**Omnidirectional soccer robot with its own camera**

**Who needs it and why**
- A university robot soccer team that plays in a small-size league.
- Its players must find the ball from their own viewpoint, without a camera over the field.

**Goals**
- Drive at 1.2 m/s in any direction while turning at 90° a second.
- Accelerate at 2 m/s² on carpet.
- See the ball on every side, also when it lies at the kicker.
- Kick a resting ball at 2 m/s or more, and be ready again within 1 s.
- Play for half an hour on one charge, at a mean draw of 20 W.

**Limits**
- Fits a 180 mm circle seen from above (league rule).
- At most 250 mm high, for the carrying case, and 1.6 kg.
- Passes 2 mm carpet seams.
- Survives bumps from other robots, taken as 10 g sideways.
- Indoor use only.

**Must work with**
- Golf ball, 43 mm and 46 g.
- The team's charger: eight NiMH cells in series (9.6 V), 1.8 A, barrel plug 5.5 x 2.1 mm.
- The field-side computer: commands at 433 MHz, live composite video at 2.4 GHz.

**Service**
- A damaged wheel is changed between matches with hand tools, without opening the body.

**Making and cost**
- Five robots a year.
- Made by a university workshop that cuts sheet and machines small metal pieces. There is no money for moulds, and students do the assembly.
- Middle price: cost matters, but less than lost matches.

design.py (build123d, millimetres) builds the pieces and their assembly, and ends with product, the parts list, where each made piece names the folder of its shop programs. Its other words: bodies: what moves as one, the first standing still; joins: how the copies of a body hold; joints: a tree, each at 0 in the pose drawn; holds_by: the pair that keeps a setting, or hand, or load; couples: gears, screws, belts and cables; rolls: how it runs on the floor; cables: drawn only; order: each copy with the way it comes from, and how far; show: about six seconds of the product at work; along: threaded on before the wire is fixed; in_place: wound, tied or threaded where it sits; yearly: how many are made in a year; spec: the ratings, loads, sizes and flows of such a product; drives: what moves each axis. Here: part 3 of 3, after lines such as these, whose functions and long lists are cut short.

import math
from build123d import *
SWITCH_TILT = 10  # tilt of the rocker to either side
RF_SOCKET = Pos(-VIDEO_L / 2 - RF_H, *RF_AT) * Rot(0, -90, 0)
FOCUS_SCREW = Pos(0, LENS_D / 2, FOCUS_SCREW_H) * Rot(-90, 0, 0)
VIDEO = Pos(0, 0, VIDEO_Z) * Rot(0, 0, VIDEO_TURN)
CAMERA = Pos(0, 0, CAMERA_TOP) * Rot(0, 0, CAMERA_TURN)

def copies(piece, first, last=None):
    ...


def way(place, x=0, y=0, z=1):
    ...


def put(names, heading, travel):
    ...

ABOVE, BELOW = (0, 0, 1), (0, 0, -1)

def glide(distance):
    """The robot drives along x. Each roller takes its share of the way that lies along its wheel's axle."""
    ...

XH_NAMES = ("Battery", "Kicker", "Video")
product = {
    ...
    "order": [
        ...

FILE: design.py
        {"group": "deck", "steps": [
            {"put": ["Deck plate-1"]},
            put(copies("Edge guard", 1, 2), ABOVE, 10),
            put(["Switch housing-1", "Switch rocker-1"], ABOVE, 30),
            put(["Board tray-1"], ABOVE, 10),
            put(copies("Mast standoff", 1, 3), ABOVE, 10),
            put(["@kicker motor"], ABOVE, 35),
            put(copies("Chassis screw", 17, 24), BELOW, 10),
            put(copies("Steel nut", 5, 7), ABOVE, 10)]},
        put(["@deck"], ABOVE, 30),
        put(copies("Chassis screw", 11, 16), ABOVE, 10),
        put(["Belt guard-1"], ABOVE, 35),  # once the belt is on the motor's pulley
        put(copies("Chassis screw", 25, 26), ABOVE, 10),
        {"group": "main board", "steps": [
            {"put": ["Main board-1"]},
            put([*copies("Controller socket", 1, 4), *copies("Radio socket", 1, 2), *copies("Motor socket", 1, 3), *[f"{name} socket-1" for name in XH_NAMES], "Aerial-1"], ABOVE, 15)]},
        put(["@main board"], ABOVE, 35),
        put(copies("Board screw", 1, 4), ABOVE, 20),
        put([f"{name} plug-1" for name in XH_NAMES], (1, 0, 0), 7),
        put(copies("Motor plug", 1, 3), ABOVE, 15),
        put(["Cable marker-1"], ABOVE, 15),  # threaded on its lead before the plug is crimped
        {"group": "controller", "steps": [{"put": ["Controller board-1"]}, put(copies("Controller header", 1, 4), BELOW, 10)]},
        put(["@controller"], ABOVE, 20),
        put(["Command radio-1"], ABOVE, 20),
        put(copies("Mast rod", 1, 3), ABOVE, 15),
        put(copies("Brass nut", 1, 3), ABOVE, 130),
        {"group": "shelf", "steps": [
            {"put": ["Camera shelf-1"]},
            put(["Video aerial-1"], ABOVE, 10),
            put([*copies("Camera stud", 1, 4), "Transmitter pad-1"], ABOVE, 10),
            put(copies("Camera nut", 1, 4), ABOVE, 45),
            put(["Video transmitter-1"], ABOVE, 45),
            put(["Transmitter plug-1"], ABOVE, 30),
            put(["Aerial plug-1"], way(VIDEO * RF_SOCKET), 10),
            put(copies("Camera nut", 5, 8), ABOVE, 25),
            put(["Camera board-1", "Lens holder-1", "Lens barrel-1", "Lens glass-1", "Camera plug-1"], ABOVE, 25),
            put(["Focus screw-1"], way(CAMERA * FOCUS_SCREW), 10),
            put(copies("Camera nut", 9, 12), ABOVE, 25)]},
        put(["@shelf"], ABOVE, 125),
        put(["Shrink sleeve-1"], ABOVE, 15),  # threaded on its lead before the plug is crimped
        put(copies("Brass nut", 4, 6), ABOVE, 125),
        put(copies("Steel nut", 8, 10), ABOVE, 15),
        {"group": "mirror", "steps": [{"put": ["Top disc-1"]}, put(["Mirror-1"], BELOW, 10), put(["Mirror screw-1"], BELOW, 30), put(["Brass nut-10"], ABOVE, 20)]},
        put(["@mirror"], ABOVE, 20),
        put(copies("Brass nut", 7, 9), ABOVE, 10),
    ],
    "show": [
        {"move": {"switch": 2 * SWITCH_TILT}, "seconds": 0.5},
        {"move": glide(250), "seconds": 2},
        {"move": {"kicker": -1440}, "seconds": 1.5, "steady": True},
        {"move": glide(0), "seconds": 2},
    ],
    "spec": {"grams": 1300, "size": [None, None, 225], "volts": 9.6, "watts": 20, "run_hours": 0.5},
}
